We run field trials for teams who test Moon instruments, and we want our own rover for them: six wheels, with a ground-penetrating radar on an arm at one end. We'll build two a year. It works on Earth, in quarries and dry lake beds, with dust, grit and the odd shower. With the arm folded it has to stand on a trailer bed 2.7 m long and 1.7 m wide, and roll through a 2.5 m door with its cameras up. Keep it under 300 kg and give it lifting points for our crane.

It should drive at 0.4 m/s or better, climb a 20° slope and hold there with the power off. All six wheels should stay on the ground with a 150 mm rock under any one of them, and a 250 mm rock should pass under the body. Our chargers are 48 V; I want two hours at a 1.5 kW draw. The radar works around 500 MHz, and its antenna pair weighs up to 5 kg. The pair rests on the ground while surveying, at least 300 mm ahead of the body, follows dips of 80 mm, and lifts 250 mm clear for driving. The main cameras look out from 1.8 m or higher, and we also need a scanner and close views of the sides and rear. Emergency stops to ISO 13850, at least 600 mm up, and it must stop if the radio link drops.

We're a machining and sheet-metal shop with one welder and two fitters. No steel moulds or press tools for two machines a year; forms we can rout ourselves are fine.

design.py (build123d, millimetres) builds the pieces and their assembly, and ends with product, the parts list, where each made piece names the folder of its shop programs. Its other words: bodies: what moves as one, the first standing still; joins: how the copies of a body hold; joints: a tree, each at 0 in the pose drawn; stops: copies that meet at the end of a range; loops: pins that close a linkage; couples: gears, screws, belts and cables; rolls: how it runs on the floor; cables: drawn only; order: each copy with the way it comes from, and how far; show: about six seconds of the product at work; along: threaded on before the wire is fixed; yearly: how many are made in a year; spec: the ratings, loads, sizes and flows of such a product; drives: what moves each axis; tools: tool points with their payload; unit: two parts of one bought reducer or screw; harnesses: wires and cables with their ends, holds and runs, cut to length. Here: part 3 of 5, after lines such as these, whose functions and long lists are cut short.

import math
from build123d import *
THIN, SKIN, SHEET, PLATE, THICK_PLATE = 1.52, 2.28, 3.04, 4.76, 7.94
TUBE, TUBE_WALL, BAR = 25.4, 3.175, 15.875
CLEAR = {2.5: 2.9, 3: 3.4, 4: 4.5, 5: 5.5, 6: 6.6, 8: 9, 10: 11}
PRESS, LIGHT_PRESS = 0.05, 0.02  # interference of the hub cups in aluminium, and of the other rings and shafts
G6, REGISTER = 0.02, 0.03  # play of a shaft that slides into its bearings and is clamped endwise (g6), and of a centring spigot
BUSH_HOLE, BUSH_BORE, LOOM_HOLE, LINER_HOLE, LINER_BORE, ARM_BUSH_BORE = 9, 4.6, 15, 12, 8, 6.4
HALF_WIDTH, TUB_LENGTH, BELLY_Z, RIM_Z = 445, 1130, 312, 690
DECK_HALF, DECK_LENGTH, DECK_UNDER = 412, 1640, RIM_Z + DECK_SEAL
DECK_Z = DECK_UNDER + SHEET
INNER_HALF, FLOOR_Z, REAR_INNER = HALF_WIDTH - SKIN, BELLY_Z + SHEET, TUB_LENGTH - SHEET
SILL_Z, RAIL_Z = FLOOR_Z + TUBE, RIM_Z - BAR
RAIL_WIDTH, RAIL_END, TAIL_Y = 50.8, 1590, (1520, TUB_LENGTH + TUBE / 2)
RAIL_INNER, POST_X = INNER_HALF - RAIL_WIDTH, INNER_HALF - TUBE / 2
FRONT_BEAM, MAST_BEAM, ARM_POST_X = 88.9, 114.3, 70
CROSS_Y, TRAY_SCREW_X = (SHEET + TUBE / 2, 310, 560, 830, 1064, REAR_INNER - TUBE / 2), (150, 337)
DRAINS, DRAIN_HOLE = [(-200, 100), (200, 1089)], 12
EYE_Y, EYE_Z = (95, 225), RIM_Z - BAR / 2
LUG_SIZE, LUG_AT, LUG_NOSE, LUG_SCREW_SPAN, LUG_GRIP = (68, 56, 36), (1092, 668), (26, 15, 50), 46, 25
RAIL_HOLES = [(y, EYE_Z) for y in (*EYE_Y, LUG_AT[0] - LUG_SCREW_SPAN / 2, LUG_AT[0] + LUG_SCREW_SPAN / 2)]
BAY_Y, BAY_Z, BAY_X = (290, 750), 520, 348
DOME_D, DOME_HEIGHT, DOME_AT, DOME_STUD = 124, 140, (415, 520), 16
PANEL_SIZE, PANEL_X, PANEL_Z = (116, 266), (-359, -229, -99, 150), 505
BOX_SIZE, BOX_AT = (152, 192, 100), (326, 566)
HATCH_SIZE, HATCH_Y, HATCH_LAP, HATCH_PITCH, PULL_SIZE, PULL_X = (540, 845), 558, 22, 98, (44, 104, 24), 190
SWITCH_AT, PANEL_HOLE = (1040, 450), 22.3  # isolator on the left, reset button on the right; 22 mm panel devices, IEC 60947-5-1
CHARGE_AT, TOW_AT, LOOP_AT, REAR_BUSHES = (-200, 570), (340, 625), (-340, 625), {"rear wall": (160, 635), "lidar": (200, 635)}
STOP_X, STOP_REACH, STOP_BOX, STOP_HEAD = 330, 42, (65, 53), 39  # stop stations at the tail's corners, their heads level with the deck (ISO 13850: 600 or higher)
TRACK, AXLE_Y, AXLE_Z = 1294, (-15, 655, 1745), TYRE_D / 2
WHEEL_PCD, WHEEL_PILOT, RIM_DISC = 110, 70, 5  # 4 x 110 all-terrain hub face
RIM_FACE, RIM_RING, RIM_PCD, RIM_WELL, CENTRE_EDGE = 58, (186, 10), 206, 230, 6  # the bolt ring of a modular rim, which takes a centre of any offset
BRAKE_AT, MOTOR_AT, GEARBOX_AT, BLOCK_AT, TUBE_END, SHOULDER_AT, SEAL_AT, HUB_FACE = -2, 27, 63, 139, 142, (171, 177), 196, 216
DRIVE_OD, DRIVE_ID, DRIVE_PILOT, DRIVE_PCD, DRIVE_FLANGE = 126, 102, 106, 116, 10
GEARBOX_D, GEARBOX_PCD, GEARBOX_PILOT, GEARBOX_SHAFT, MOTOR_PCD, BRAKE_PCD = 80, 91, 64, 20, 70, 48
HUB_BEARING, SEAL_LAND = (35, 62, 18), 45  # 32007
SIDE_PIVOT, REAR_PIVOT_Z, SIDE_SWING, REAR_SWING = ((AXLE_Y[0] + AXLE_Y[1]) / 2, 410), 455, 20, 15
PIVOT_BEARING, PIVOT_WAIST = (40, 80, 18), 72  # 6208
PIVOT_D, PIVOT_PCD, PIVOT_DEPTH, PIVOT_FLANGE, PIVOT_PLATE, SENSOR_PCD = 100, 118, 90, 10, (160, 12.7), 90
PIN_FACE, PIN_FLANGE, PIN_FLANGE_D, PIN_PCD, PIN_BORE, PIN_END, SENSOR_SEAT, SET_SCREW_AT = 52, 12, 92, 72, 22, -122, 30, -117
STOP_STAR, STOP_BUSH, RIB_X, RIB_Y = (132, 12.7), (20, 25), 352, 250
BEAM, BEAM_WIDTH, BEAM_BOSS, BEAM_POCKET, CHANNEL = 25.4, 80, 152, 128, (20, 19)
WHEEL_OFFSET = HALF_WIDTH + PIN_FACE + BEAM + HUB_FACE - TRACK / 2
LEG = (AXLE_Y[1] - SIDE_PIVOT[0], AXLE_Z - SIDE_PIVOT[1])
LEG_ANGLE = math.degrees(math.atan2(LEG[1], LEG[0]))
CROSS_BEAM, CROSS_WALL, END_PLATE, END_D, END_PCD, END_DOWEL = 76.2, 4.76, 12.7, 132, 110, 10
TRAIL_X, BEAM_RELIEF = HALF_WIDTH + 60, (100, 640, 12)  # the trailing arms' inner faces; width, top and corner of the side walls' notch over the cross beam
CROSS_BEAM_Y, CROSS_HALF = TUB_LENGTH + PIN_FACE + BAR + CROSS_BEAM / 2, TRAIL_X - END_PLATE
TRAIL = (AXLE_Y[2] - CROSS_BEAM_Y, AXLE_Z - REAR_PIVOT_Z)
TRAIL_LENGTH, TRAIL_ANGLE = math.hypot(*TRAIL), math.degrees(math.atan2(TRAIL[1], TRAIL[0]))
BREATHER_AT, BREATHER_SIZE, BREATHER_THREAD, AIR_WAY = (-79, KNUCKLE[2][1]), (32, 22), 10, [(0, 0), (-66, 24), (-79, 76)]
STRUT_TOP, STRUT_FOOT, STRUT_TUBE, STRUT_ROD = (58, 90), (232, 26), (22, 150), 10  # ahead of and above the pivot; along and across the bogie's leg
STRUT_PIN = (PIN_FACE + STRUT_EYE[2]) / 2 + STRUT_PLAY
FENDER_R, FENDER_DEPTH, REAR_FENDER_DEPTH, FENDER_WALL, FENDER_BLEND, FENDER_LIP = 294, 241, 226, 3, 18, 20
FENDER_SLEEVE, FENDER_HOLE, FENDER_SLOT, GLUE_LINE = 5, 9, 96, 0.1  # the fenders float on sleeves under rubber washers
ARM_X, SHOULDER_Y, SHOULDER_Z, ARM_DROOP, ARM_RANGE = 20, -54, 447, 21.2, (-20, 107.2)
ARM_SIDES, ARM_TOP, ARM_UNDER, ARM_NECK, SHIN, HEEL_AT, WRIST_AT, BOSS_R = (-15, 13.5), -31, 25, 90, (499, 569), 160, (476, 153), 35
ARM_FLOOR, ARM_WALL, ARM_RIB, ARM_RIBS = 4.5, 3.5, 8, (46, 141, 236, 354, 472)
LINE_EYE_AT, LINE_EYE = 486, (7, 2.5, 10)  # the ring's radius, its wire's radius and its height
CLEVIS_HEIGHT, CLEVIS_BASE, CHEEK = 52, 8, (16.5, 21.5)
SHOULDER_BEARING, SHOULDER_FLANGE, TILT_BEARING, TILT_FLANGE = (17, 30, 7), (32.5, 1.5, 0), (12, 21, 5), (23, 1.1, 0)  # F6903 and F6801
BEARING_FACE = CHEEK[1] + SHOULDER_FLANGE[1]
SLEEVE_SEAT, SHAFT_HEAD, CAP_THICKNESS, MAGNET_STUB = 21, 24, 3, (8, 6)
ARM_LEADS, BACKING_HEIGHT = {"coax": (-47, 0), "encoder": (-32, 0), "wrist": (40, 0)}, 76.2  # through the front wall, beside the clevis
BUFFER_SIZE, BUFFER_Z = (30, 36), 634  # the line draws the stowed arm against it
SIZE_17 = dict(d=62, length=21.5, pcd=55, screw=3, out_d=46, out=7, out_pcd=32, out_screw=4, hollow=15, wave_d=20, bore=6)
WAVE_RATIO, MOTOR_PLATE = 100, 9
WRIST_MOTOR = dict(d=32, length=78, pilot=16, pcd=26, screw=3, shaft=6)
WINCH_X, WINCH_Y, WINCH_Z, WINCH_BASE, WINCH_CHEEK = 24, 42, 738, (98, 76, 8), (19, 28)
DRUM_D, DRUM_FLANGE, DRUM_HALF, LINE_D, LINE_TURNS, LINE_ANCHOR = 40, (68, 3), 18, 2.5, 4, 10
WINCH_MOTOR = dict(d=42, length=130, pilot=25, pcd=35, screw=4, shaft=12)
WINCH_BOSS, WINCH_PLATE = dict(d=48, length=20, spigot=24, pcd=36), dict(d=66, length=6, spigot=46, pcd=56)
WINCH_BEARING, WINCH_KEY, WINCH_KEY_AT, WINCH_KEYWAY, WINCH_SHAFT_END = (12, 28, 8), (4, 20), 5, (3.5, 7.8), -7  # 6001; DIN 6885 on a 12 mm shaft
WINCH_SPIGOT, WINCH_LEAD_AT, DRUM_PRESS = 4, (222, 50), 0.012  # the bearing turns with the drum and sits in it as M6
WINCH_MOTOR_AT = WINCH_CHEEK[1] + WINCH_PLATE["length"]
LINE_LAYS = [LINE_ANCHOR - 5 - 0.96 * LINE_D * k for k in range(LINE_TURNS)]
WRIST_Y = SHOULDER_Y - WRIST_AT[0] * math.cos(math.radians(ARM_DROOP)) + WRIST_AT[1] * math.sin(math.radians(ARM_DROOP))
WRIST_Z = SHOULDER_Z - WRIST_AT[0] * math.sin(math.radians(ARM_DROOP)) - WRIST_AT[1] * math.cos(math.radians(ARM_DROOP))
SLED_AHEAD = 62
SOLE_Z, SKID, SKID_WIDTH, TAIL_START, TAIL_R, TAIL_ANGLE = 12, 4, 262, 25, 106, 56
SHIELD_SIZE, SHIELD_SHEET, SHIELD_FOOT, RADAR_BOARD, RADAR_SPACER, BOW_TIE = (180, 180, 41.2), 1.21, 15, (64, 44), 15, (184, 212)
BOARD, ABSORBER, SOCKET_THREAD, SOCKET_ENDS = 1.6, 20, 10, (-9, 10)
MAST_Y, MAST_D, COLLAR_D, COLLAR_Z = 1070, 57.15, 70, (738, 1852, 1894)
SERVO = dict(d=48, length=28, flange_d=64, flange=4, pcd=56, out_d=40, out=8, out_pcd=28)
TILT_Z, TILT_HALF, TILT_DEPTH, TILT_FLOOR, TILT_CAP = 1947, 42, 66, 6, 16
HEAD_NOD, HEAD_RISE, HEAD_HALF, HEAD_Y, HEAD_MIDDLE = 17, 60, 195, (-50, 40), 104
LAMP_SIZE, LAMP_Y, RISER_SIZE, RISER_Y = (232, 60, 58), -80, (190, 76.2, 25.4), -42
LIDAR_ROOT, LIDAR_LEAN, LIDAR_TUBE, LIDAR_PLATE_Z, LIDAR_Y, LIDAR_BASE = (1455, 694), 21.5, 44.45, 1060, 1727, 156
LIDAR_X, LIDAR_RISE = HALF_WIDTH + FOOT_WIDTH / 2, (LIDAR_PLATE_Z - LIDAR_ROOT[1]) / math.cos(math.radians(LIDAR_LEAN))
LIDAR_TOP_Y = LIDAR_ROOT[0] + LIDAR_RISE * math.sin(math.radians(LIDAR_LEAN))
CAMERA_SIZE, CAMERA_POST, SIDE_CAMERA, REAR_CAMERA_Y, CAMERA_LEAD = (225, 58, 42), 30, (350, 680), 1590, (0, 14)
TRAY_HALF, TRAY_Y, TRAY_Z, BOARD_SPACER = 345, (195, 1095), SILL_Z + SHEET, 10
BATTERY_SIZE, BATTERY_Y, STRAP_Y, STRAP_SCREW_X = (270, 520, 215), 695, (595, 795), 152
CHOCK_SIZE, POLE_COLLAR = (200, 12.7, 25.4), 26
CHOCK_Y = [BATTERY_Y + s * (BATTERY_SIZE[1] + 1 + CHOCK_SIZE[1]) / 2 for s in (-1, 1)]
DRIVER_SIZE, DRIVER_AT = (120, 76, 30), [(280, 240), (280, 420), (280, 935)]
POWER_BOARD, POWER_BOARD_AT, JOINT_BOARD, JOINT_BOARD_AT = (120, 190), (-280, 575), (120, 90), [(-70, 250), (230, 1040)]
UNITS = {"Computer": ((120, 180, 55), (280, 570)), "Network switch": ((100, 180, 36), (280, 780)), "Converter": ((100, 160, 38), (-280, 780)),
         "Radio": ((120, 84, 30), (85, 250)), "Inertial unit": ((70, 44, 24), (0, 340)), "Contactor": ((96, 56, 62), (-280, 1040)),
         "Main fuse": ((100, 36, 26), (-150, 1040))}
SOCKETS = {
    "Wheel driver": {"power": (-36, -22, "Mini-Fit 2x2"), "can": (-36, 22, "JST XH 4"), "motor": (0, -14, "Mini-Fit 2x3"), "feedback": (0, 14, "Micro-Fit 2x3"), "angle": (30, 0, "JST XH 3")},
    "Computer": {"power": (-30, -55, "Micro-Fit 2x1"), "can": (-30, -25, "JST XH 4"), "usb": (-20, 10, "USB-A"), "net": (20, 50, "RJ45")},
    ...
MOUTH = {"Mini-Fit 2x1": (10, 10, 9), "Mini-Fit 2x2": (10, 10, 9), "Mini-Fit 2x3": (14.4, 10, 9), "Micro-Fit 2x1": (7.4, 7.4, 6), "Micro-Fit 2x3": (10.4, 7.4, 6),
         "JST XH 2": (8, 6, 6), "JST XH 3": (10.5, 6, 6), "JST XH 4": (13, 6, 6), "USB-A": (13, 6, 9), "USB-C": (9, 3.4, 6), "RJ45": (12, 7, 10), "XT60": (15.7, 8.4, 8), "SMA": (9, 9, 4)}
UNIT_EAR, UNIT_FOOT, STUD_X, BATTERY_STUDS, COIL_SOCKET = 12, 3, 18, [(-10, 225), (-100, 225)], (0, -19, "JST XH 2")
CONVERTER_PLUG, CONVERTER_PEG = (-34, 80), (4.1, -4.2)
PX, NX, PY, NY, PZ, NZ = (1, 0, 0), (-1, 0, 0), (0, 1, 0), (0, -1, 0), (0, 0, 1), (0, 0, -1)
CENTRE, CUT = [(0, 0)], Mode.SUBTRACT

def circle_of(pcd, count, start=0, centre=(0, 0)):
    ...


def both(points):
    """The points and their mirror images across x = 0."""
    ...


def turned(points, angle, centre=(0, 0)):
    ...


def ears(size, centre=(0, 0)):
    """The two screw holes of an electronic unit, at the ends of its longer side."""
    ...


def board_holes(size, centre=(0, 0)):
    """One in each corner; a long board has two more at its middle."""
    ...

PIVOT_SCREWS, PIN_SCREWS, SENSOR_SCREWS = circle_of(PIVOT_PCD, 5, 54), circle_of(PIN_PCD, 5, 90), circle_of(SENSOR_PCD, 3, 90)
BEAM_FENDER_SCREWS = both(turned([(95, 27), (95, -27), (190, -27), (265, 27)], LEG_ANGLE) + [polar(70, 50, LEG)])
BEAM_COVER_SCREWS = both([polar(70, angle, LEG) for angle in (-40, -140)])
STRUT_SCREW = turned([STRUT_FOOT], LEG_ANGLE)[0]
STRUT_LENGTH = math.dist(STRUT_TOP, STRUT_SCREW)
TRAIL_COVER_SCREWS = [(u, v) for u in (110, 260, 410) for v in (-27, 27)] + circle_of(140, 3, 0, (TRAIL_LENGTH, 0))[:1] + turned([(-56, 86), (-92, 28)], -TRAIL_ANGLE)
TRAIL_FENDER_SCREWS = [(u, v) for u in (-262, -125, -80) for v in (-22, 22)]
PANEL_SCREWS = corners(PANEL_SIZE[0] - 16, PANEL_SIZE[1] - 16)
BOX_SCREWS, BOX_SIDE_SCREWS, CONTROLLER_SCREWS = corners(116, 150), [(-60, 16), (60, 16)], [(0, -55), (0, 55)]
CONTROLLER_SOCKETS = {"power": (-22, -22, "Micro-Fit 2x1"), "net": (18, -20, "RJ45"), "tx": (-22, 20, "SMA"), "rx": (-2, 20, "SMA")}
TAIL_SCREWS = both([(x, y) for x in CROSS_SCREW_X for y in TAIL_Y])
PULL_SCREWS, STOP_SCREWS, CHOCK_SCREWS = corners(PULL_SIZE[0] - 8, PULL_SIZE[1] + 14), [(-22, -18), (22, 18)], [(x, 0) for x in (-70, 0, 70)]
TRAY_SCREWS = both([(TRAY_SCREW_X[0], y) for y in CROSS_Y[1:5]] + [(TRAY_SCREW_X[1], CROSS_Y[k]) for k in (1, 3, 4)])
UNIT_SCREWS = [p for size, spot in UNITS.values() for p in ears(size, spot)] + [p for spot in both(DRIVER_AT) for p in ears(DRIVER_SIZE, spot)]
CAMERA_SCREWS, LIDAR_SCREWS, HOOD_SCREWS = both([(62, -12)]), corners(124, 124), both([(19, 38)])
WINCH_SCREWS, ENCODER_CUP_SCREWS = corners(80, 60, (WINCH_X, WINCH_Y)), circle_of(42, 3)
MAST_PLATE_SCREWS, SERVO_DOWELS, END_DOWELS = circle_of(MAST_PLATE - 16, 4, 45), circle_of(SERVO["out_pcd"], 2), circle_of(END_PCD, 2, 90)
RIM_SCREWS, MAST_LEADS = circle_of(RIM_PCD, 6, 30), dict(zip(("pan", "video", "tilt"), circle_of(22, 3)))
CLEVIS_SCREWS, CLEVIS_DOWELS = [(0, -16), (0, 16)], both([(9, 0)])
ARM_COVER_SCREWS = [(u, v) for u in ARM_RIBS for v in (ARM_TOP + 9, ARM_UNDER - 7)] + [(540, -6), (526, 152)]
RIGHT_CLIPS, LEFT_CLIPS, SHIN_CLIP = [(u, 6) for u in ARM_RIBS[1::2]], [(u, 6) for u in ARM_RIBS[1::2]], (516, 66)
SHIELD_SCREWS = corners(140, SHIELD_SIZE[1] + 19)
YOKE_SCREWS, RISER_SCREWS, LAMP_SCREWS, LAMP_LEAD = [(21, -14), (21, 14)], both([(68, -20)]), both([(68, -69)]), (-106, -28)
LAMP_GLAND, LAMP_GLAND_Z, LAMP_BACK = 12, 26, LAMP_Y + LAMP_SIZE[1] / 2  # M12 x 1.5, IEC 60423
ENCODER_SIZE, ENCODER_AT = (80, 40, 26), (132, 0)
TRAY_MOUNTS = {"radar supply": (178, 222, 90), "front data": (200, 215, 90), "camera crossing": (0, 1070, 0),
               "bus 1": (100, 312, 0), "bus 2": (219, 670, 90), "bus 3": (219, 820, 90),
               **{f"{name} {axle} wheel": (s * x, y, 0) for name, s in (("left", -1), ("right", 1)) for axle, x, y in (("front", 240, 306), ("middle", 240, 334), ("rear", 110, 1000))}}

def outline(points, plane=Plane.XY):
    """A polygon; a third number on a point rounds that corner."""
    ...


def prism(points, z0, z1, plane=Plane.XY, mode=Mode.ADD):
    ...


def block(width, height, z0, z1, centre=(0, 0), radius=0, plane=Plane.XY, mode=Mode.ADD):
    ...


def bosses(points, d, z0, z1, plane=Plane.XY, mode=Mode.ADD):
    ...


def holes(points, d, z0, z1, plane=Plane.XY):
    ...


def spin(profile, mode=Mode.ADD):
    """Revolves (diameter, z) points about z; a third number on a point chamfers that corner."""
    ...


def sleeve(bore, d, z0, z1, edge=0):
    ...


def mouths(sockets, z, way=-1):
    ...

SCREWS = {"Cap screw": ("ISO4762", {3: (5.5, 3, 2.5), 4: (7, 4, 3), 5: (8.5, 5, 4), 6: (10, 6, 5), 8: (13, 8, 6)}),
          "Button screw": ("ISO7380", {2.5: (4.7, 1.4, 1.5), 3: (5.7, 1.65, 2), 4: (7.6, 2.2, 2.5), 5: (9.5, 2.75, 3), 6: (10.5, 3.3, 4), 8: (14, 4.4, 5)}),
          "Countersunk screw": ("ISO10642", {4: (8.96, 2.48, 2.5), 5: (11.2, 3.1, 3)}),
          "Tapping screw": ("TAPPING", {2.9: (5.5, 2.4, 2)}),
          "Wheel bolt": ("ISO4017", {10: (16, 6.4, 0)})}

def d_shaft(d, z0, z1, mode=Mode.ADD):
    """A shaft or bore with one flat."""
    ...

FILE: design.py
def make_gearmotor_shaft(shaft):
    with BuildPart() as part:
        sleeve(0, shaft, -4, 11.95)
        d_shaft(shaft, -MOTOR_PLATE - 12, -4)
    return part.part


def winch_key_shape(mode, width=WINCH_KEY[0]):
    block(width, WINCH_KEY[1], WINCH_KEYWAY[0], WINCH_KEYWAY[0] + WINCH_KEY[0], (0, WINCH_KEY_AT), WINCH_KEY[0] / 2 - 0.1, Plane.YZ, mode)


def make_winch_motor_shaft():
    d, inside = WINCH_MOTOR["shaft"], WINCH_MOTOR_AT + 11.95
    with BuildPart() as part:
        spin([(0, WINCH_SHAFT_END), (d - G6, WINCH_SHAFT_END, 0.7), (d - G6, DRUM_HALF + 0.3), (d + 3, DRUM_HALF + 0.3), (d + 3, WINCH_MOTOR_AT - 2.05), (d, WINCH_MOTOR_AT - 2.05), (d, inside), (0, inside)])
        winch_key_shape(CUT, WINCH_KEY[0] - LIGHT_PRESS)
    return part.part


def make_winch_key():
    with BuildPart() as part:
        winch_key_shape(Mode.ADD)
    return part.part


def make_winch_line():  # the turns that stay on the drum, as rings, and the spliced eye under the anchor screw
    with BuildPart() as part:
        with BuildSketch(Plane.XZ):
            with Locations(*[((DRUM_D + LINE_D) / 2, z) for z in LINE_LAYS]):
                Circle(LINE_D / 2)
        revolve(axis=Axis.Z)
        bosses([(0, LINE_ANCHOR)], 4 + 2 * LINE_D, -DRUM_D / 2, -DRUM_D / 2 - LINE_D, Plane.YZ)
        holes([(0, LINE_ANCHOR)], 4.1, 0, -DRUM_D, Plane.YZ)
    return part.part


def make_line_eye():
    ring, wire, height = LINE_EYE
    with BuildPart() as part:
        spin([(0, -12), (6, -12, 0.6), (6, 0), (14, 0), (14, 2), (9, 4), (0, 4)])
        with Locations(Pos(0, 0, height) * Rot(90, 0, 0)):
            Torus(ring, wire)
    return part.part


def make_stow_buffer():  # rubber and stud as one piece
    r, height = BUFFER_SIZE[0] / 2, BUFFER_SIZE[1]
    with BuildPart() as part:
        revolve(outline([(0, -10), (3, -10), (3, 0), (r, 0), (r, 12, 30), (7, height, 7), (0, height)], Plane.XZ), Axis.Z)
    return part.part


def make_shoulder_encoder():
    with BuildPart() as part:
        spin([(SHOULDER_FLANGE[0] + 0.2, 0), (49, 0), (49, 3, 0.5), (35, 3), (35, 13.5, 1.5), (0, 13.5), (0, 11), (14.1, 11), (14.1, 5.2), (26, 5.2), (26, 1.7), (SHOULDER_FLANGE[0] + 0.2, 1.7)])
        holes(ENCODER_CUP_SCREWS, CLEAR[3], 0, 3)
    return part.part


def make_shoulder_encoder_magnet():
    head = SHOULDER_FLANGE[1] + CAP_THICKNESS
    with BuildPart() as part:
        sleeve(MAGNET_STUB[0], 14, head, head + MAGNET_STUB[1], 0.3)
    return part.part


def make_servo_case():
    with BuildPart() as part:
        spin([(LOOM_HOLE + 2, -SERVO["length"], 1), (SERVO["d"], -SERVO["length"], 1), (SERVO["d"], 0), (SERVO["flange_d"], 0), (SERVO["flange_d"], SERVO["flange"], 0.5),
              (SERVO["out_d"] + 0.1, SERVO["flange"]), (SERVO["out_d"] + 0.1, -4), (LOOM_HOLE + 2, -4)])
        holes(circle_of(SERVO["pcd"], 4, 45), CLEAR[3], 0, SERVO["flange"])
    return part.part


def make_servo_output():
    with BuildPart() as part:
        sleeve(LOOM_HOLE + 2, SERVO["out_d"], -3.95, SERVO["out"], 0.5)
        holes(circle_of(SERVO["out_pcd"], 4, 45), 3, 0, SERVO["out"])
        holes(SERVO_DOWELS, 3, SERVO["out"] - 5, SERVO["out"])
    return part.part


# Sensors

def make_lidar():
    with BuildPart() as part:
        block(LIDAR_BASE, LIDAR_BASE, 0, 38, radius=14)
        chamfer(part.edges().group_by(Axis.Z)[-1], 3)
        revolve(outline([(0, 38), (47, 38), (47, 77), (71, 77, 5), (83, 130, 170), (83, 196, 3), (0, 196)], Plane.XZ), Axis.Z)
        holes(LIDAR_SCREWS, 5, 0, 10)
    return part.part


def make_deck_camera():
    length, depth, height = CAMERA_SIZE
    with BuildPart() as part:
        prism([(-depth / 2, 0, 6), (depth / 2, 0, 14), (depth / 2, height, 22), (-depth / 2, height, 6)], -length / 2, length / 2, Plane.YZ)
        fillet(part.edges().group_by(Axis.X)[0] + part.edges().group_by(Axis.X)[-1], 5)
        block(length - 20, height - 14, depth / 2 - 2, depth / 2, (0, height / 2), 6, Plane.XZ, CUT)
        bosses([CAMERA_LEAD], 20, -12, 6)
        holes(CAMERA_SCREWS, 5, 0, 10)
    return part.part


def make_deck_camera_window():
    length, depth, height = CAMERA_SIZE
    with BuildPart() as part:
        block(length - 20, height - 14, depth / 2 - 2, depth / 2, (0, height / 2), 6, Plane.XZ)
        bosses(both([(80, height / 2)]), 22, depth / 2, depth / 2 + 2, Plane.XZ)
        holes(both([(80, height / 2)]), 17, depth / 2, depth / 2 + 2, Plane.XZ)
    return part.part


def make_head_camera():
    with BuildPart() as part:
        block(30, 30, -4, 0, radius=2)
        sleeve(0, 24, -22, -4)
        sleeve(0, 16, 0, 2.5, 0.5)
        holes(circle_of(32, 2, 45), CLEAR[3], -4, 0)
    return part.part


def make_lens_window():
    with BuildPart() as part:
        sleeve(0, 22, 0, 2)
    return part.part


def make_vent_patch():
    with BuildPart() as part:
        block(32, 16, 0, 0.5, radius=5)
    return part.part

def make_lamp_bar():
    length, depth, height = LAMP_SIZE
    with BuildPart() as part:
        block(length, depth, 0, height, (0, LAMP_Y))
        fillet(part.edges(), 13)
        holes(both([(78, height / 2)]), 28, depth / 2 - LAMP_Y - 1.5, depth / 2 - LAMP_Y, Plane.XZ)
        bosses([(0, height / 2)], 18, -LAMP_Y, depth / 2 - LAMP_Y + 3, Plane.XZ)
        bosses([(-30, LAMP_Y + 4)], 26, height - 2, height + 7)  # breather cap
        holes(LAMP_SCREWS, 4, 0, 12)
        holes([(LAMP_LEAD[0], LAMP_GLAND_Z)], LAMP_GLAND, -LAMP_BACK, 10 - LAMP_BACK, Plane.XZ)
    return part.part


def make_lamp_elbow():
    with BuildPart() as part:
        bosses([(LAMP_LEAD[0], LAMP_GLAND_Z)], LAMP_GLAND, -LAMP_BACK, 8 - LAMP_BACK, Plane.XZ)
        bosses([(LAMP_LEAD[0], LAMP_GLAND_Z)], 15, -LAMP_LEAD[1], -LAMP_BACK, Plane.XZ)
        block(20, 22, -4, 36, LAMP_LEAD, 6)
    return part.part


def make_video_encoder():
    length, width, height = ENCODER_SIZE
    with BuildPart() as part:
        block(length, width, 0, height, radius=3)
        mouths(SOCKETS["Video encoder"], height)
        block(*MOUTH["RJ45"][:2], -length / 2, MOUTH["RJ45"][2] - length / 2, (0, height / 2), plane=Plane.YZ, mode=CUT)
        holes(both([(28, 0)]), 4, 0, 6)
    return part.part


def make_radio_dome():
    r = DOME_D / 2
    with BuildPart() as part:
        revolve(outline([(0, -12), (DOME_STUD / 2, -12), (DOME_STUD / 2, 0), (r, 0), (r, 98, 70), (26, DOME_HEIGHT, 25), (0, DOME_HEIGHT)], Plane.XZ), Axis.Z)
    return part.part


# Electrical units and boards

def make_unit(name):
    size = DRIVER_SIZE if name == "Wheel driver" else UNITS[name][0]
    width, length, height = size
    with BuildPart() as part:
        block(width, length, 0, UNIT_FOOT, radius=3)
        block(width - 2 * UNIT_EAR * (width > length), length - 2 * UNIT_EAR * (width < length), 0, height, radius=3)
        holes(ears(size), CLEAR[4], 0, UNIT_FOOT)
        if name in SOCKETS:
            mouths(SOCKETS[name], height)
        else:
            bosses(both([(STUD_X, 0)]), 13, height, height + 4)
            bosses(both([(STUD_X, 0)]), 6, height, height + 16)
        if name == "Converter":
            bosses(turned(both([(3.6, 0)]), 0, SOCKETS[name]["out"][:2]), 3.5, 0, height - 1)
        if name == "Contactor":
            mouths({"coil": COIL_SOCKET}, height)
    return part.part


def make_radar_controller():
    with BuildPart() as part:
        block(100, 130, 0, 60, radius=5)
        mouths(CONTROLLER_SOCKETS, 0, 1)
        holes(CONTROLLER_SCREWS, 4, 0, 8)
    return part.part


def make_battery():
    width, length, height = BATTERY_SIZE
    with BuildPart() as part:
        block(width, length, 0, height, radius=10)
        fillet(part.edges().group_by(Axis.Z)[-1], 5)
        for y in STRAP_Y:  # ribs that keep the straps in place
            for side in (-1, 1):
                block(120, 5, height, height + 3, (0, y - BATTERY_Y + side * 23))
        for y in (-170, 170):  # handles
            prism([(-70, height), (70, height), (70, height + 44, 14), (-70, height + 44, 14)], y - 11, y + 11, Plane.XZ)
            prism([(-58, height), (58, height), (58, height + 32, 8), (-58, height + 32, 8)], y - 11, y + 11, Plane.XZ, CUT)
        bosses(BATTERY_STUDS, POLE_COLLAR, height, height + 4)
        bosses(BATTERY_STUDS, 18, height, height + 5)
        bosses(BATTERY_STUDS, 8, height, height + 19)
    return part.part


def make_stop_box():
    side, height = STOP_BOX
    with BuildPart() as part:
        block(side, side, 0, height, radius=6)
        bosses([(0, height / 2)], 16, 0, side / 2 + 16, Plane.YZ)  # cable gland
        holes(STOP_SCREWS, 4, 0, 10)
    return part.part


def make_stop_button():
    with BuildPart() as part:
        spin([(0, 0), (29.5, 0), (29.5, 11, 1), (18, 11), (18, 20), (40, 22), (40, 33), (26, STOP_HEAD), (0, STOP_HEAD)])
    return part.part


def make_reset_button():
    with BuildPart() as part:
        spin([(0, -47), (21, -47), (21, -16), (22, -16), (22, 0), (29.5, 0), (29.5, 11, 1), (24, 11), (24, 9), (0, 9)])
    return part.part


def make_loop_socket():
    with BuildPart() as part:
        spin([(0, -22), (20, -22), (20, -16), (22, -16), (22, 0), (28, 0), (28, 3), (15, 3), (15, 14, 0.5), (0, 14)])
    return part.part


def make_isolator():
    with BuildPart() as part:
        spin([(0, -30), (21, -30), (21, -16), (22, -16), (22, 0), (52, 0), (52, 16, 3), (0, 16)])
        block(46, 10, 16, 34, radius=3)
        bosses(both([(7, 0)]), 5, -42, -30)
    return part.part


def make_capped_socket():
    with BuildPart() as part:
        spin([(0, -22), (20, -22), (20, -16), (22, -16), (22, 0), (30, 0), (30, 3), (26, 3), (26, 16, 1.5), (0, 16)])
    return part.part


def bare_board(size, screws):
    block(*size, 0, BOARD)
    holes(screws, 3.2, 0, BOARD)


def make_power_board():
    with BuildPart() as part:
        bare_board(POWER_BOARD, board_holes(POWER_BOARD))
        holes(turned([CONVERTER_PEG], 0, CONVERTER_PLUG), 1.8, 0, BOARD)
    return part.part


def make_joint_board():
    with BuildPart() as part:
        bare_board(JOINT_BOARD, board_holes(JOINT_BOARD))
    return part.part


def make_pulser_board():
    with BuildPart() as part:
        bare_board(RADAR_BOARD, board_holes(RADAR_BOARD))
    return part.part


def make_receiver_board():
    with BuildPart() as part:
        bare_board(RADAR_BOARD, board_holes(RADAR_BOARD))
    return part.part


def make_bow_tie_board():
    with BuildPart() as part:
        bare_board(BOW_TIE, SHIELD_SCREWS)
    return part.part


# Where each copy stands, on which body, and in what order it is fitted

places, bodies, joins, fasteners, mounts, bushes = {}, {"chassis": []}, [], {}, {}, {}


def frame(origin, z_dir=PZ, x_dir=PX):
    return Plane(origin, x_dir, z_dir).location


def point(where, *local):
    return [round(v, 3) for v in (where * Pos(*local)).position]


def way(where, local=PZ):
    return [round(v, 6) for v in (where * Pos(*local)).position - where.position]


def spread(where, points, z=0, flipped=False):
    return [where * Pos(x, y, z) * Rot(180 * flipped, 0, 0) for x, y in points]


def join(how, one, *others):
    joins.extend([one, other, how] for other in others)


class Bench:
    """The steps of the whole rover, or of a group that is built aside."""

    def __init__(self, name, body="chassis"):
        self.name, self.body, self.steps = name, body, []

    def copy(self, piece, spot, body=None):
        places.setdefault(piece, []).append(spot)
        bodies.setdefault(body or self.body, []).append(f"{piece}-{len(places[piece])}")
        return f"{piece}-{len(places[piece])}"

    def step(self, names, side, travel):
        self.steps.append({"put": names, "from": list(side), "travel": travel} if any("put" in s for s in self.steps) else {"put": names})
        return names

    def beyond(self, *moves):
        """Where the last step's straight way in begins out of sight: the further moves that lead into the open."""
        last = self.steps[-1]
        side, travel = last.pop("from"), last.pop("travel")
        last["path"] = [[travel * v for v in side], *map(list, moves)]

    def many(self, piece, spots, side=None, travel=60, body=None):
        return self.step([self.copy(piece, spot, body) for spot in spots], side or way(spots[0]), travel)

    def put(self, piece, spot, side=None, travel=60, body=None):
        return self.many(piece, [spot], side, travel, body)[0]

    def unit(self, parts, spot, side=None, travel=60):
        """The parts of one bought unit: piece, body and, if it differs, place."""
        return self.step([self.copy(piece, own[0] if own else spot, body) for piece, body, *own in parts], side or way(spot), travel)

    def screws(self, kind, size, length, where, points, z=0, flipped=False, body=None):
        return self.fasten(kind, size, length, spread(where, points, z, flipped), body)

    def fasten(self, kind, size, length, spots, body=None):
        label = f"{size}x{length}" if kind == "Tapping screw" else f"M{size}x{length}"
        fasteners[f"{kind} {label}"] = {"bought": f"{SCREWS[kind][0]} {label}", "finish": "zinc steel" if (kind, size, length) in HIGH_TENSILE else "stainless steel"}
        return self.many(f"{kind} {label}", spots, travel=length + 2, body=body)

    def tie_mounts(self, host, spots):
        """Adhesive bases by name; the cable lies along each one's x."""
        for name, spot in spots.items():
            mounts[name] = self.copy("Tie mount", spot)
        join("glue", host, *self.step([mounts[name] for name in spots], way(spot), 25))

    def cable_bushes(self, host, spots, travel=60, piece="Cable bush"):
        for name, spot in spots.items():
            bushes[name] = self.copy(piece, spot)
        join("press", host, *self.step([bushes[name] for name in spots], way(spot), travel))

    def nuts(self, piece, host, spots):
        join("crimp" if "rivet" in piece.lower() else "press", host, *self.many(piece, spots, travel=25))

    def group(self, other, side=PZ, travel=100):
        self.steps.append({"group": other.name, "steps": other.steps})
        self.step(["@" + other.name], side, travel)


CAP, BUTTON, SUNK = "Cap screw", "Button screw", "Countersunk screw"
# The M5 and M8 cap screws of wheel drives, bogies and lifting lugs: class 10.9, zinc flake coated, with thread lock, tightened to 8 and 25 Nm
HIGH_TENSILE = [(CAP, 5, 16), (CAP, 5, 20), (CAP, 8, 40), (CAP, 8, 50)]
SIDES = {"left": -1, "right": 1}
WORLD, DECK, TRAY, FRONT, REAR = Pos(), Pos(0, 0, DECK_Z), Pos(0, 0, TRAY_Z), frame((0, 0, 0), NY), frame((0, TUB_LENGTH, 0), NY)
PIVOTS = {**{name: frame((s * HALF_WIDTH, *SIDE_PIVOT), (s, 0, 0), (0, s, 0)) for name, s in SIDES.items()}, "rear": frame((0, TUB_LENGTH, REAR_PIVOT_Z), PY, NX)}
TRAILS = {name: frame((s * TRAIL_X, CROSS_BEAM_Y, REAR_PIVOT_Z), (s, 0, 0), (0, *TRAIL)) for name, s in SIDES.items()}
# Each wheel's bogie and frame; the frame's x points toward the beam's cable channel
WHEELS = {f"{name} {axle} wheel": (f"{name} bogie", PIVOTS[name] * Pos(end * s * LEG[0], LEG[1], PIN_FACE + BEAM) * Rot(0, 0, 180 * (end * s > 0)))
          for name, s in SIDES.items() for axle, end in (("front", -1), ("middle", 1))}
WHEELS |= {f"{name} rear wheel": ("rear bogie", TRAILS[name] * Pos(TRAIL_LENGTH, 0, BEAM) * Rot(0, 0, 150)) for name in SIDES}
# Each wheel's cable channel: its frame and length
CHANNELS = {f"{name} {axle} wheel": (WHEELS[f"{name} {axle} wheel"][1] * Rot(0, 0, angle), length) for name, s in SIDES.items()
            for axle, angle, length in (("front", -s * LEG_ANGLE, math.hypot(*LEG)), ("middle", s * LEG_ANGLE, math.hypot(*LEG)), ("rear", 30, TRAIL_LENGTH))}
CLEVIS, SHOULDER = FRONT * Pos(ARM_X, SHOULDER_Z), frame((ARM_X, SHOULDER_Y, SHOULDER_Z), PX, NY)
ARM, WRIST = SHOULDER * Rot(0, 0, ARM_DROOP), frame((ARM_X, WRIST_Y, WRIST_Z), PX, PY)
WRIST_UNIT, LINE_EYE_SEAT = ARM * Pos(*WRIST_AT, ARM_SIDES[0] + ARM_FLOOR), ARM * frame((LINE_EYE_AT, ARM_TOP, 0), NY)
WINCH, SLED = frame((WINCH_X, WINCH_Y, WINCH_Z), PX, PY), Pos(ARM_X, WRIST_Y - SLED_AHEAD, SOLE_Z + SKID)
PAN, TILT = Pos(0, MAST_Y, COLLAR_Z[2]), Pos(0, MAST_Y, TILT_Z)
YOKE = TILT * Rot(HEAD_NOD, 0, 0)
HEAD = YOKE * Pos(0, 0, HEAD_RISE)
POLE, LIDAR_TOP = Pos(LIDAR_X, *LIDAR_ROOT) * Rot(-LIDAR_LEAN, 0, 0), Pos(LIDAR_X, LIDAR_TOP_Y, LIDAR_PLATE_Z)
# A strut's z runs from its eye on the wall to its eye on the bogie
STRUTS = {name: PIVOTS[name] * frame((-s * STRUT_TOP[0], STRUT_TOP[1], PIN_FACE / 2), (s * (STRUT_TOP[0] - STRUT_SCREW[0]), STRUT_SCREW[1] - STRUT_TOP[1], 0), PZ) for name, s in SIDES.items()}
STRUT_PINS = {name: [at * frame((-PIN_FACE / 2, 0, 0), PX, PY), at * frame((PIN_FACE / 2, 0, STRUT_LENGTH), NX, PY)] for name, at in STRUTS.items()}
HATCH, OUT_OF_TUB = Pos(0, HATCH_Y, DECK_UNDER), (0, 0, 400)
rover = Bench("rover")


def weld_tub():
    """A TIG-welded frame; the walls are welded to it from inside, with closed seams."""
    belly = rover.put("Belly", Pos(0, TUB_LENGTH / 2, BELLY_Z))
    sills = rover.many("Sill", [frame((s * POST_X, SHEET, FLOOR_Z + TUBE / 2), PY) for s in (-1, 1)], PZ)
    cross = rover.many("Cross tube", [Pos(0, y, FLOOR_Z + TUBE / 2) for y in CROSS_Y])
    post_y = (CROSS_Y[0], SIDE_PIVOT[0] - (PIVOT_PLATE[0] + TUBE) / 2, CROSS_Y[-1])
    posts = [rover.many("Post", [Pos(s * POST_X, y, SILL_Z) for y in post_y]) for s in (-1, 1)]
    arm_posts = rover.many("Post", [Pos(ARM_X + s * ARM_POST_X, CROSS_Y[0], SILL_Z) for s in (-1, 1)])
    backing = rover.put("Backing plate", CLEVIS * Pos(0, 0, -SHEET))
    mast_posts = rover.many("Mast post", [Pos(s * (PIVOT_PLATE[0] + TUBE) / 2, CROSS_Y[-1], SILL_Z) for s in (-1, 1)])
    plates = rover.many("Side pivot plate", [PIVOTS[name] * Pos(0, 0, -SKIN) for name in SIDES], PZ, 340)
    rear_plate = rover.put("Rear pivot plate", PIVOTS["rear"] * Pos(0, 0, -SHEET))
    mast_beam = rover.put("Mast beam", Pos(0, MAST_Y, RAIL_Z - BAR))
    rails = [rover.put(f"{name.title()} rail", Pos(s * INNER_HALF, 0, RAIL_Z)) for name, s in SIDES.items()]
    front_beam, tail = rover.put("Front beam", Pos(0, 0, RAIL_Z)), rover.put("Tail tube", Pos(0, TAIL_Y[0], RIM_Z - TUBE / 2))
    join("weld", belly, *sills, *cross)
    for post in arm_posts:
        join("weld", post, cross[0], front_beam, backing)
    for post in mast_posts:
        join("weld", post, cross[-1], mast_beam, rear_plate)
    for k, (name, s) in enumerate(SIDES.items()):
        join("weld", sills[k], *cross, *posts[k], plates[k])
        join("weld", rails[k], *posts[k], front_beam, mast_beam, tail)
        join("weld", plates[k], posts[k][1])
        wall = rover.put(f"{name.title()} side wall", frame((INNER_HALF if s > 0 else -HALF_WIDTH, 0, 0), PX, PY), (s, 0, 0))
        bay = Pos(s * INNER_HALF, sum(BAY_Y) / 2, BAY_Z) * Rot(0, 0, 90 - 90 * s)
        shelf = rover.put("Bay shelf", bay, (-s, 0, 0))
        liner = rover.put("Bay liner", frame((s * BAY_X, sum(BAY_Y) / 2, BAY_Z), (s, 0, 0), (0, s, 0)), (-s, 0, 0), 110)
        join("weld", wall, sills[k], rails[k], posts[k][0], posts[k][2], liner)
        join("weld", shelf, liner, plates[k])
        join("weld", rover.put("Pivot rib", frame((0, RIB_Y + s * PLATE / 2, 0), (0, -s, 0), (s, 0, 0)), (-s, 0, 0), 110), plates[k], belly, sills[k], rails[k])
    front = Bench("front wall")
    wall = front.put("Front wall", FRONT * Pos(0, 0, -SHEET))
    front.nuts("Small clinch nut", wall, spread(FRONT * Pos(*BOX_AT), BOX_SCREWS, -SHEET, True))
    front.nuts("Large clinch nut", wall, spread(FRONT, [(ARM_X, BUFFER_Z)], -SHEET, True))
    rover.group(front, NY, 60)
    join("weld", wall, cross[0], front_beam, *arm_posts, posts[0][0], posts[1][0])
    join("weld", rover.put("Rear wall", REAR, PY, 20), cross[-1], mast_beam, posts[0][2], posts[1][2])
    rover.beyond((0, 0, -60))
    ledge = rover.put("Tail tube", Pos(0, TAIL_Y[1], RIM_Z - TUBE / 2))
    join("weld", ledge, *rails, "Rear wall-1")
    for tube, y in zip(cross[1:-1], CROSS_Y[1:-1]):
        rover.nuts("Sunk rivet nut", tube, spread(WORLD, [p for p in TRAY_SCREWS if p[1] == y], SILL_Z))
    rover.beyond((0, -120, 0), OUT_OF_TUB)
    for tube, y in zip((tail, ledge), TAIL_Y):
        rover.nuts("Rivet nut", tube, spread(WORLD, [p for p in TAIL_SCREWS if p[1] == y], RIM_Z))
    join("press", belly, *rover.many("Drain valve", spread(WORLD, DRAINS, BELLY_Z, True), travel=25))


def fit_equipment():
    tray = Bench("equipment tray")
    plate = tray.put("Tray", TRAY * Pos(0, 0, -SHEET))
    tray.nuts("Large clinch nut", plate, spread(TRAY, both([(STRAP_SCREW_X, y) for y in STRAP_Y]), -SHEET, True))
    tray.nuts("Small clinch nut", plate, spread(TRAY, UNIT_SCREWS, -SHEET, True))
    for chock in spread(TRAY, [(0, y) for y in CHOCK_Y]):
        tray.put("Battery chock", chock)
        tray.screws(BUTTON, 5, 16, chock, CHOCK_SCREWS, -SHEET, True)
    tray.tie_mounts(plate, {name: TRAY * Pos(x, y) * Rot(0, 0, angle) for name, (x, y, angle) in TRAY_MOUNTS.items()})
    tray.many("Wheel driver", [TRAY * Pos(x, y) * Rot(0, 0, 180 * (x < 0)) for x, y in both(DRIVER_AT)])
    for name, (size, spot) in UNITS.items():
        tray.put(name, TRAY * Pos(*spot))
    tray.screws(CAP, 4, 10, TRAY, UNIT_SCREWS, UNIT_FOOT)
    for name, size, spot in [("Power board", POWER_BOARD, POWER_BOARD_AT), *[("Joint board", JOINT_BOARD, spot) for spot in JOINT_BOARD_AT]]:
        tray.many("Board standoff", spread(TRAY, board_holes(size, spot)))
        tray.put(name, TRAY * Pos(*spot, BOARD_SPACER))
        tray.screws(BUTTON, 3, 6, TRAY, board_holes(size, spot), BOARD_SPACER + BOARD)
    tray.tie_mounts("Converter-1", {"feed": TRAY * Pos(-245, 780, UNITS["Converter"][0][2]) * Rot(0, 0, 90)})
    rover.group(tray, travel=6)
    rover.beyond((0, -92, 0), OUT_OF_TUB)
    for under_beam in (False, True):
        rover.screws(BUTTON, 5, 20, TRAY, [p for p in TRAY_SCREWS if (p[1] > REAR_INNER - MAST_BEAM) == under_beam])
    rover.beyond((0, 0, 100), (0, -120, 0), OUT_OF_TUB)
    rover.tie_mounts("Belly-1", {"arm": Pos(20, 110, FLOOR_Z), "winch foot": Pos(20, 165, FLOOR_Z)})
    rover.beyond((-100, 20, 0), OUT_OF_TUB)
    walls = {"Post-8": {name: frame((ARM_X + ARM_POST_X, SHEET + TUBE, z), PY) for name, z in (("radar coax", 586), ("winch", 540))},
             "Rear wall-1": {name: frame((x, REAR_INNER, 520), NY, PZ) for name, x in (("tilt", 130), ("pan", 150), ("video", 170), ("rear camera", 260), ("lidar", 290))},
             **{f"Bay liner-{k + 1}": {f"{name} camera": frame((s * BAY_X, SIDE_CAMERA[1], 560), (-s, 0, 0), PZ)} for k, (name, s) in enumerate(SIDES.items())}}
    walls["Rear wall-1"] |= {name: frame((x, REAR_INNER, z), NY, along) for name, x, z, along in (("fuse link", -300, 435, PX), ("loop", -340, 520, PZ), ("tow", 340, 520, PZ))}
    for host, spots in walls.items():
        rover.tie_mounts(host, spots)
        rover.beyond([120 * v for v in rover.steps[-1]["from"]], OUT_OF_TUB)
    for s, switch in ((-1, "Isolator"), (1, "Reset button")):
        wall, dome = frame((s * HALF_WIDTH, 0, 0), (s, 0, 0), (0, s, 0)), Pos(s * DOME_AT[0], DOME_AT[1], BAY_Z)
        rover.many("Lifting eye", spread(wall, [(s * y, EYE_Z) for y in EYE_Y]))
        rover.put("Lifting lug", wall * Pos(s * LUG_AT[0], LUG_AT[1]))
        rover.screws(CAP, 8, 40, wall, [(s * y, z) for y, z in RAIL_HOLES[len(EYE_Y):]], LUG_GRIP)
        rover.put("Radio dome", dome, travel=13)
        rover.beyond((s * 130, 0, 0))
        rover.put("Dome nut", dome * Pos(0, 0, -SKIN - 5), NZ, 15)
        rover.beyond((-s * 130, 0, 0), OUT_OF_TUB)
        rover.put(switch, wall * Pos(s * SWITCH_AT[0], SWITCH_AT[1]))
        rover.put("Panel nut", wall * Pos(s * SWITCH_AT[0], SWITCH_AT[1], -SKIN - 5), (-s, 0, 0), 50)
        rover.beyond((-s * 60, -120, 0), OUT_OF_TUB)
    for name, spot in (("Charge socket", CHARGE_AT), ("Tow socket", TOW_AT), ("Loop socket", LOOP_AT)):
        rover.many(name, spread(REAR, [spot], 0, True))
        rover.many("Panel nut", spread(REAR, [spot], SHEET), travel=160)
        rover.beyond(OUT_OF_TUB)
    rover.cable_bushes("Rear wall-1", dict(zip(REAR_BUSHES, spread(REAR, REAR_BUSHES.values(), 0, True))))
    rover.many("Radiator panel", spread(FRONT, [(x, PANEL_Z) for x in PANEL_X]))
    rover.screws(BUTTON, 2.5, 4, FRONT, [p for x in PANEL_X for p in turned(PANEL_SCREWS, 0, (x, PANEL_Z))], THIN)
    box, radar = FRONT * Pos(*BOX_AT), Bench("radar controller")
    radar.put("Box bracket", box)
    radar.put("Radar controller", box * Pos(0, 0, SHEET))
    radar.screws(CAP, 4, 8, box, CONTROLLER_SCREWS, 0, True)
    rover.group(radar, NY)
    rover.screws(CAP, 4, 10, box, BOX_SCREWS, SHEET)
    rover.put("Front box", box, travel=100)
    for s in (-1, 1):
        rover.screws(BUTTON, 3, 6, box * Plane.YZ.location, BOX_SIDE_SCREWS, s * BOX_SIZE[0] / 2, s < 0)


def wheel_drive(wheel):
    bogie, at = WHEELS[wheel]
    rotor, inward, drive = wheel + " rotor", way(at, NZ), Bench(wheel + " drive", bogie)
    housing = drive.put("Bearing block", at)
    bearing = [("Hub bearing cup", bogie), ("Hub bearing cone", wheel)]
    outer = drive.unit(bearing, at * Pos(0, 0, SHOULDER_AT[1]))
    seal = drive.put("Hub seal", at * Pos(0, 0, SEAL_AT))
    hub = drive.put("Hub", at, travel=80, body=wheel)  # a tube backs the outer cone through the empty inner seat
    inner = drive.unit(bearing, at * Pos(0, 0, SHOULDER_AT[0]) * Rot(180, 0, 0))
    join("press", housing, outer[0], inner[0], seal)
    drive.put("Hub nut", at * Pos(0, 0, SHOULDER_AT[0] - HUB_BEARING[2] - 8), inward, body=wheel)
    join("press", hub, outer[1], inner[1], drive.put("Hub plug", at * Pos(0, 0, HUB_FACE + RIM_DISC), body=wheel))  # neutral-cure silicone shuts the keyway under the plug
    gearbox = Bench(wheel + " gearbox", bogie)
    _, carrier, sun = gearbox.unit([("Gearbox case", bogie), ("Gearbox carrier", wheel), ("Gearbox sun", rotor)], at)
    join("press", carrier, gearbox.put("Hub key", at, way(at, PX), 10, wheel))
    drive.group(gearbox, inward, 70)
    drive.screws(CAP, 5, 20, at, circle_of(GEARBOX_PCD, 4, 45), BLOCK_AT - 8, True)
    _, shaft = drive.unit([("Wheel motor stator", bogie), ("Wheel motor rotor", rotor)], at, inward)
    drive.screws(CAP, 4, 45, at, circle_of(MOTOR_PCD, 4, 45), MOTOR_AT, True)
    _, disc = drive.unit([("Wheel brake body", bogie), ("Wheel brake disc", rotor)], at, inward)
    _, magnet = drive.unit([("Wheel encoder", bogie), ("Wheel encoder magnet", rotor)], at, inward)
    join("press", shaft, sun, disc, magnet)  # the flat carries the torque; the sun is clamped, the disc floats on its hub, the magnet has a set screw
    drive.screws(CAP, 3, 40, at, circle_of(BRAKE_PCD, 3, 60), BRAKE_AT - 2, True)
    drive.put("Motor tube", at, inward, 170)
    drive.screws(CAP, 5, 20, at, circle_of(DRIVE_PCD, 6), TUBE_END + DRIVE_FLANGE)
    return drive


def fit_drive(bench, wheel, beam):
    at, (channel, length) = WHEELS[wheel][1], CHANNELS[wheel]
    bench.tie_mounts(beam, {f"{wheel} {k}": channel * Pos(x, 0, CHANNEL[1] - BEAM) * Rot(180, 0, 0) for k, x in enumerate((125, (length + 45) / 2, length - 80), 1)})
    bench.group(wheel_drive(wheel), way(at))
    bench.screws(CAP, 5, 16, at, circle_of(DRIVE_PCD, 6), CHANNEL[1] - BEAM, True)


def fit_pin(bogie, name):
    at = PIVOTS[name]
    star = at * Pos(0, 0, PIN_FACE - PIN_FLANGE - STOP_STAR[1])
    pin = bogie.put("Pivot pin", at, way(at, NZ))
    bogie.put("Rear stop star" if name == "rear" else "Side stop star", star, way(at, NZ), 170)
    bogie.screws(CAP, 8, 40, star, PIN_SCREWS, 0, True)
    join("press", pin, bogie.put("Pin bush", at * Pos(0, 0, PIN_END) * Rot(180, 0, 0)))


def fit_fender_screws(bench, seats):
    bench.many("Fender washer", [spot * Pos(0, 0, FENDER_WALL) for spot in seats])
    bench.many("Fender sleeve", seats)
    bench.fasten(BUTTON, 5, 16, [spot * Pos(0, 0, FENDER_SLEEVE + 1) for spot in seats])


def cap_strut_pin(bench, pin):
    """One screw holds cap and pin to the wall or the beam; the strut's eye turns between them."""
    bench.put("Shaft cap", pin * Pos(0, 0, STRUT_PIN))
    bench.screws(BUTTON, 6, 50, pin, CENTRE, STRUT_PIN + CAP_THICKNESS)


def side_bogie(name):
    at, bogie = PIVOTS[name] * Pos(0, 0, PIN_FACE), Bench(f"{name} bogie", f"{name} bogie")
    inward, fender = way(at, NZ), at * Pos(0, LEG[1], -THIN - FENDER_WALL)
    beam = bogie.put("Bogie beam", at)
    fit_drive(bogie, f"{name} front wheel", beam)
    fit_drive(bogie, f"{name} middle wheel", beam)
    fit_pin(bogie, name)
    for cover in (at * Pos(0, 0, -THIN), at * Rot(0, 180, 0)):
        bogie.put("Bogie cover", cover, way(cover, PX))  # bedded in neutral-cure silicone, which also fills the gaps round the pin's flange and between the covers
    bogie.screws(BUTTON, 5, 12, at, BEAM_COVER_SCREWS, -THIN, True)
    join("glue", bogie.put("Long fender", fender, PZ, 240), bogie.put("Long lip", fender * Pos(0, 0, FENDER_DEPTH + GLUE_LINE)))
    fit_fender_screws(bogie, spread(at, BEAM_FENDER_SCREWS, -THIN, True))
    upper, lower = STRUT_PINS[name]
    bogie.put("Strut pin", lower)
    bogie.unit([("Strut tube", f"{name} strut"), ("Strut rod", f"{name} strut rod")], STRUTS[name], inward)
    cap_strut_pin(bogie, lower)
    bogie.put("Strut pin", upper, inward, body="chassis")
    return bogie


def rear_bogie():
    at, bogie = PIVOTS["rear"] * Pos(0, 0, PIN_FACE), Bench("rear bogie", "rear bogie")
    beam, pad = bogie.put("Cross beam", Pos(0, CROSS_BEAM_Y, REAR_PIVOT_Z)), bogie.put("Pivot pad", at, NY)
    plates = {name: bogie.put("End plate", arm * Pos(0, 0, -END_PLATE)) for name, arm in TRAILS.items()}
    join("weld", beam, pad, *plates.values())
    fit_pin(bogie, "rear")
    for name, s in SIDES.items():
        arm, trail = TRAILS[name], Bench(f"{name} trailing arm", "rear bogie")
        fender = frame((s * (TRAIL_X + BEAM), AXLE_Y[2], AXLE_Z), (s, 0, 0), (0, s, 0))
        fit_drive(trail, f"{name} rear wheel", trail.put(f"{name.title()} trailing arm", arm))
        trail.put("Trailing cover", arm * (Pos(0, 0, -THIN) if s > 0 else Rot(180, 0, 0)), way(arm, NZ))  # bedded in neutral-cure silicone, which also fills the gap round the end plate
        trail.screws(BUTTON, 5, 12, arm, [(u, s * v) for u, v in TRAIL_COVER_SCREWS], -THIN, True)
        trail.put("Breather", Pos(s * (TRAIL_X + BEAM / 2), CROSS_BEAM_Y + BREATHER_AT[0], REAR_PIVOT_Z + BREATHER_AT[1]))
        join("glue", trail.put(f"{name.title()} rear fender", fender, PZ, 200), trail.put("Rear lip", fender * Pos(0, 0, REAR_FENDER_DEPTH + GLUE_LINE)))
        fit_fender_screws(trail, spread(arm * Pos(TRAIL_LENGTH, 0), TRAIL_FENDER_SCREWS, BEAM))
        join("press", plates[name], *bogie.many("Trailing dowel", spread(arm, END_DOWELS, 1 - END_PLATE)))
        bogie.group(trail, way(arm))
        bogie.screws(CAP, 8, 40, arm, circle_of(END_PCD, 4, 45), BEAM)
    return bogie


def pivot_cartridge(name):
    """The bearings are pressed in by their outer rings; the pin slides through them and its nut clamps inner rings and spacer."""
    at, body, cartridge = PIVOTS[name], f"{name} bogie", Bench(f"{name} pivot")
    bearing, inward = [("Pivot bearing outer", "chassis"), ("Pivot bearing inner", body)], way(at, NZ)
    housing = cartridge.put("Pivot housing", at)
    near, _ = cartridge.unit(bearing, at * Pos(0, 0, PIVOT_FLANGE - PIVOT_BEARING[2]))
    cartridge.put("Pivot spacer", at, inward, 100, body)
    far, _ = cartridge.unit(bearing, at * Pos(0, 0, -PIVOT_DEPTH), inward)
    join("press", housing, near, far)
    return cartridge

def fit_running_gear():
    for name, at in PIVOTS.items():
        body, inward = f"{name} bogie", way(at, NZ)
        rover.group(pivot_cartridge(name), way(at))
        rover.many("Stop bush", spread(at, PIVOT_SCREWS, PIVOT_FLANGE))
        rover.screws(CAP, 8, 50, at, PIVOT_SCREWS, PIVOT_FLANGE + STOP_BUSH[1])
        rover.group(rear_bogie() if name == "rear" else side_bogie(name), way(at), 150)
        rover.put("Pivot nut", at * Pos(0, 0, -PIVOT_DEPTH - 9), inward, 36, body)
        rover.beyond(OUT_OF_TUB)
        rover.unit([("Angle sensor", "chassis"), ("Angle sensor ring", body)], at, inward, 36)
        rover.beyond(OUT_OF_TUB)
        rover.screws(CAP, 4, 10, at, SENSOR_SCREWS, -PIVOT_DEPTH - 3, True)
        rover.beyond([30 * v for v in inward], OUT_OF_TUB)
        rover.put("Set screw", at * Pos(0, (SENSOR_SEAT - 0.04) / 2 + 6, SET_SCREW_AT) * Rot(-90, 0, 0), travel=10, body=body)
        rover.beyond([30 * v for v in inward], OUT_OF_TUB)
    for upper, _ in STRUT_PINS.values():
        cap_strut_pin(rover, upper)
    for name, (_, at) in WHEELS.items():
        wheel, middle = Bench(name, name), at * Pos(0, 0, HUB_FACE - WHEEL_OFFSET)
        wheel.unit([("Tyre", name), ("Rim", name)], middle)
        wheel.put("Wheel centre", middle)
        wheel.screws(BUTTON, 8, 16, middle, RIM_SCREWS, RIM_FACE + CENTRE_EDGE)
        rover.group(wheel, way(at), 240)
        rover.screws("Wheel bolt", 10, 16, at, circle_of(WHEEL_PCD, 4, 45), HUB_FACE + RIM_DISC, body=name)


def fit_clips(bench, piece, at, points, z, flipped, length=6, body=None, heading=180):
    """Motor wires follow the right side of the arm, the radar's coaxes the left."""
    bench.many(piece, [spot * Rot(0, 0, heading + 180 * flipped) for spot in spread(at, points, z, flipped)], body=body)
    bench.screws(BUTTON, 3, length, at, points, z + (-1.5 if flipped else 1.5), flipped, body)


def fit_shoulder():
    join("press", "Backing plate-1", *rover.many("Clevis dowel", spread(CLEVIS, CLEVIS_DOWELS, CLEVIS_BASE - 24)))
    bench, bearing = Bench("clevis"), [("Shoulder bearing outer", "chassis"), ("Shoulder bearing inner", "arm")]
    clevis = bench.put("Shoulder clevis", CLEVIS)
    for s in (-1, 1):
        join("press", clevis, bench.unit(bearing, SHOULDER * Pos(0, 0, s * BEARING_FACE) * Rot(90 + 90 * s, 0, 0), (s, 0, 0))[0])
    rover.group(bench, NY)
    rover.screws(CAP, 8, 25, CLEVIS, CLEVIS_SCREWS, CLEVIS_BASE)
    rover.beyond((0, -60, 0))
    for name, spot in ARM_LEADS.items():
        rover.cable_bushes("Front wall-1", {name: CLEVIS * Pos(*spot)}, piece="Arm bush" if name == "coax" else "Cable bush")
    rover.put("Stow buffer", FRONT * Pos(ARM_X, BUFFER_Z))


def fit_arm():
    link, motor, (left, right) = Bench("arm", "arm"), Bench("wrist motor", "arm"), ARM_SIDES
    join("press", link.put("Arm", ARM), link.put("Link sleeve", ARM))
    link.put("Arm cover", ARM * Pos(0, 0, right))
    link.screws(BUTTON, 3, 8, ARM, ARM_COVER_SCREWS, right + THIN)
    link.put("Line eye", LINE_EYE_SEAT)
    *_, wave = link.unit([("Arm reducer case", "arm"), ("Arm reducer output", "antenna", WRIST * Pos(0, 0, left + ARM_FLOOR)), ("Arm wave generator", "wrist input")], WRIST_UNIT)
    back = WRIST_UNIT * Pos(0, 0, SIZE_17["length"])
    motor.put("Wrist motor plate", back)
    _, shaft = motor.unit([("Wrist motor", "arm"), ("Wrist motor shaft", "wrist input")], back * Pos(0, 0, MOTOR_PLATE))
    motor.screws(CAP, 3, 10, back, circle_of(WRIST_MOTOR["pcd"], 4, 45), 3.5, True)
    link.group(motor, PX, 30)
    link.screws(CAP, 3, 35, back, circle_of(SIZE_17["pcd"], 6), MOTOR_PLATE)
    join("press", wave, shaft)  # a flat and the hub's own set screw
    for points, heading in ((RIGHT_CLIPS, 180), ([SHIN_CLIP], 90)):
        fit_clips(link, "Cable clip", ARM, points, right + THIN, False, 8, heading=heading)
    for points, heading in ((LEFT_CLIPS, 180), ([SHIN_CLIP], 90)):
        fit_clips(link, "Coax clip", ARM, points, left, True, heading=heading)
    rover.group(link, NY, 120)
    shaft = rover.put("Shoulder shaft", ARM, NX, 70, "arm")
    rover.put("Shaft cap", ARM * Pos(0, 0, BEARING_FACE), body="arm")
    rover.screws(BUTTON, 6, 12, ARM, CENTRE, BEARING_FACE + CAP_THICKNESS, body="arm")
    cheek = SHOULDER * Pos(0, 0, -CHEEK[1]) * Rot(180, 0, 0)
    _, magnet = rover.unit([("Shoulder encoder", "chassis"), ("Shoulder encoder magnet", "arm")], cheek, travel=30)
    join("glue", shaft, magnet)  # retaining compound
    rover.screws(BUTTON, 3, 8, cheek, ENCODER_CUP_SCREWS, 3)
    rover.beyond((-100, 0, 0), (0, 0, 400))


def fit_winch():
    drum, motor = Bench("winch drum", "drum"), Bench("winch motor")
    barrel = drum.put("Winch drum", WINCH)
    join("press", barrel, drum.unit([("Winch bearing outer", "drum"), ("Winch bearing inner", "chassis")], WINCH * Pos(0, 0, -DRUM_HALF), NX)[0])
    drum.steps.append({"put": [drum.copy("Winch line", WINCH)], "in_place": "wound"})
    join("linked", barrel, "Winch line-1")
    drum.fasten(BUTTON, 4, 10, [WINCH * frame((-DRUM_D / 2 - LINE_D, 0, LINE_ANCHOR), NX, PY)])
    motor.put("Winch motor plate", WINCH)
    _, shaft = motor.unit([("Winch motor", "chassis", WINCH * Pos(0, 0, WINCH_MOTOR_AT)), ("Winch motor shaft", "drum")], WINCH)
    motor.screws(CAP, 4, 12, WINCH, circle_of(WINCH_MOTOR["pcd"], 4, 45), WINCH_CHEEK[1], True)
    join("press", shaft, motor.put("Winch key", WINCH, PY, 10, "drum"))
    rover.put("Winch frame", DECK * Pos(WINCH_X, WINCH_Y))
    rover.screws(BUTTON, 6, 25, DECK, WINCH_SCREWS, WINCH_BASE[2])
    rover.group(drum)
    rover.put("Winch axle", WINCH, NX)
    rover.screws(CAP, 4, 25, WINCH, circle_of(WINCH_BOSS["pcd"], 4, 45), 3 - WINCH_CHEEK[1] - WINCH_BOSS["length"], True)
    rover.group(motor, PX, 60)
    rover.screws(CAP, 4, 12, WINCH, circle_of(WINCH_PLATE["pcd"], 4, 45), WINCH_MOTOR_AT)
    rover.cable_bushes("Deck-1", {"winch": DECK * Pos(*WINCH_LEAD_AT)})
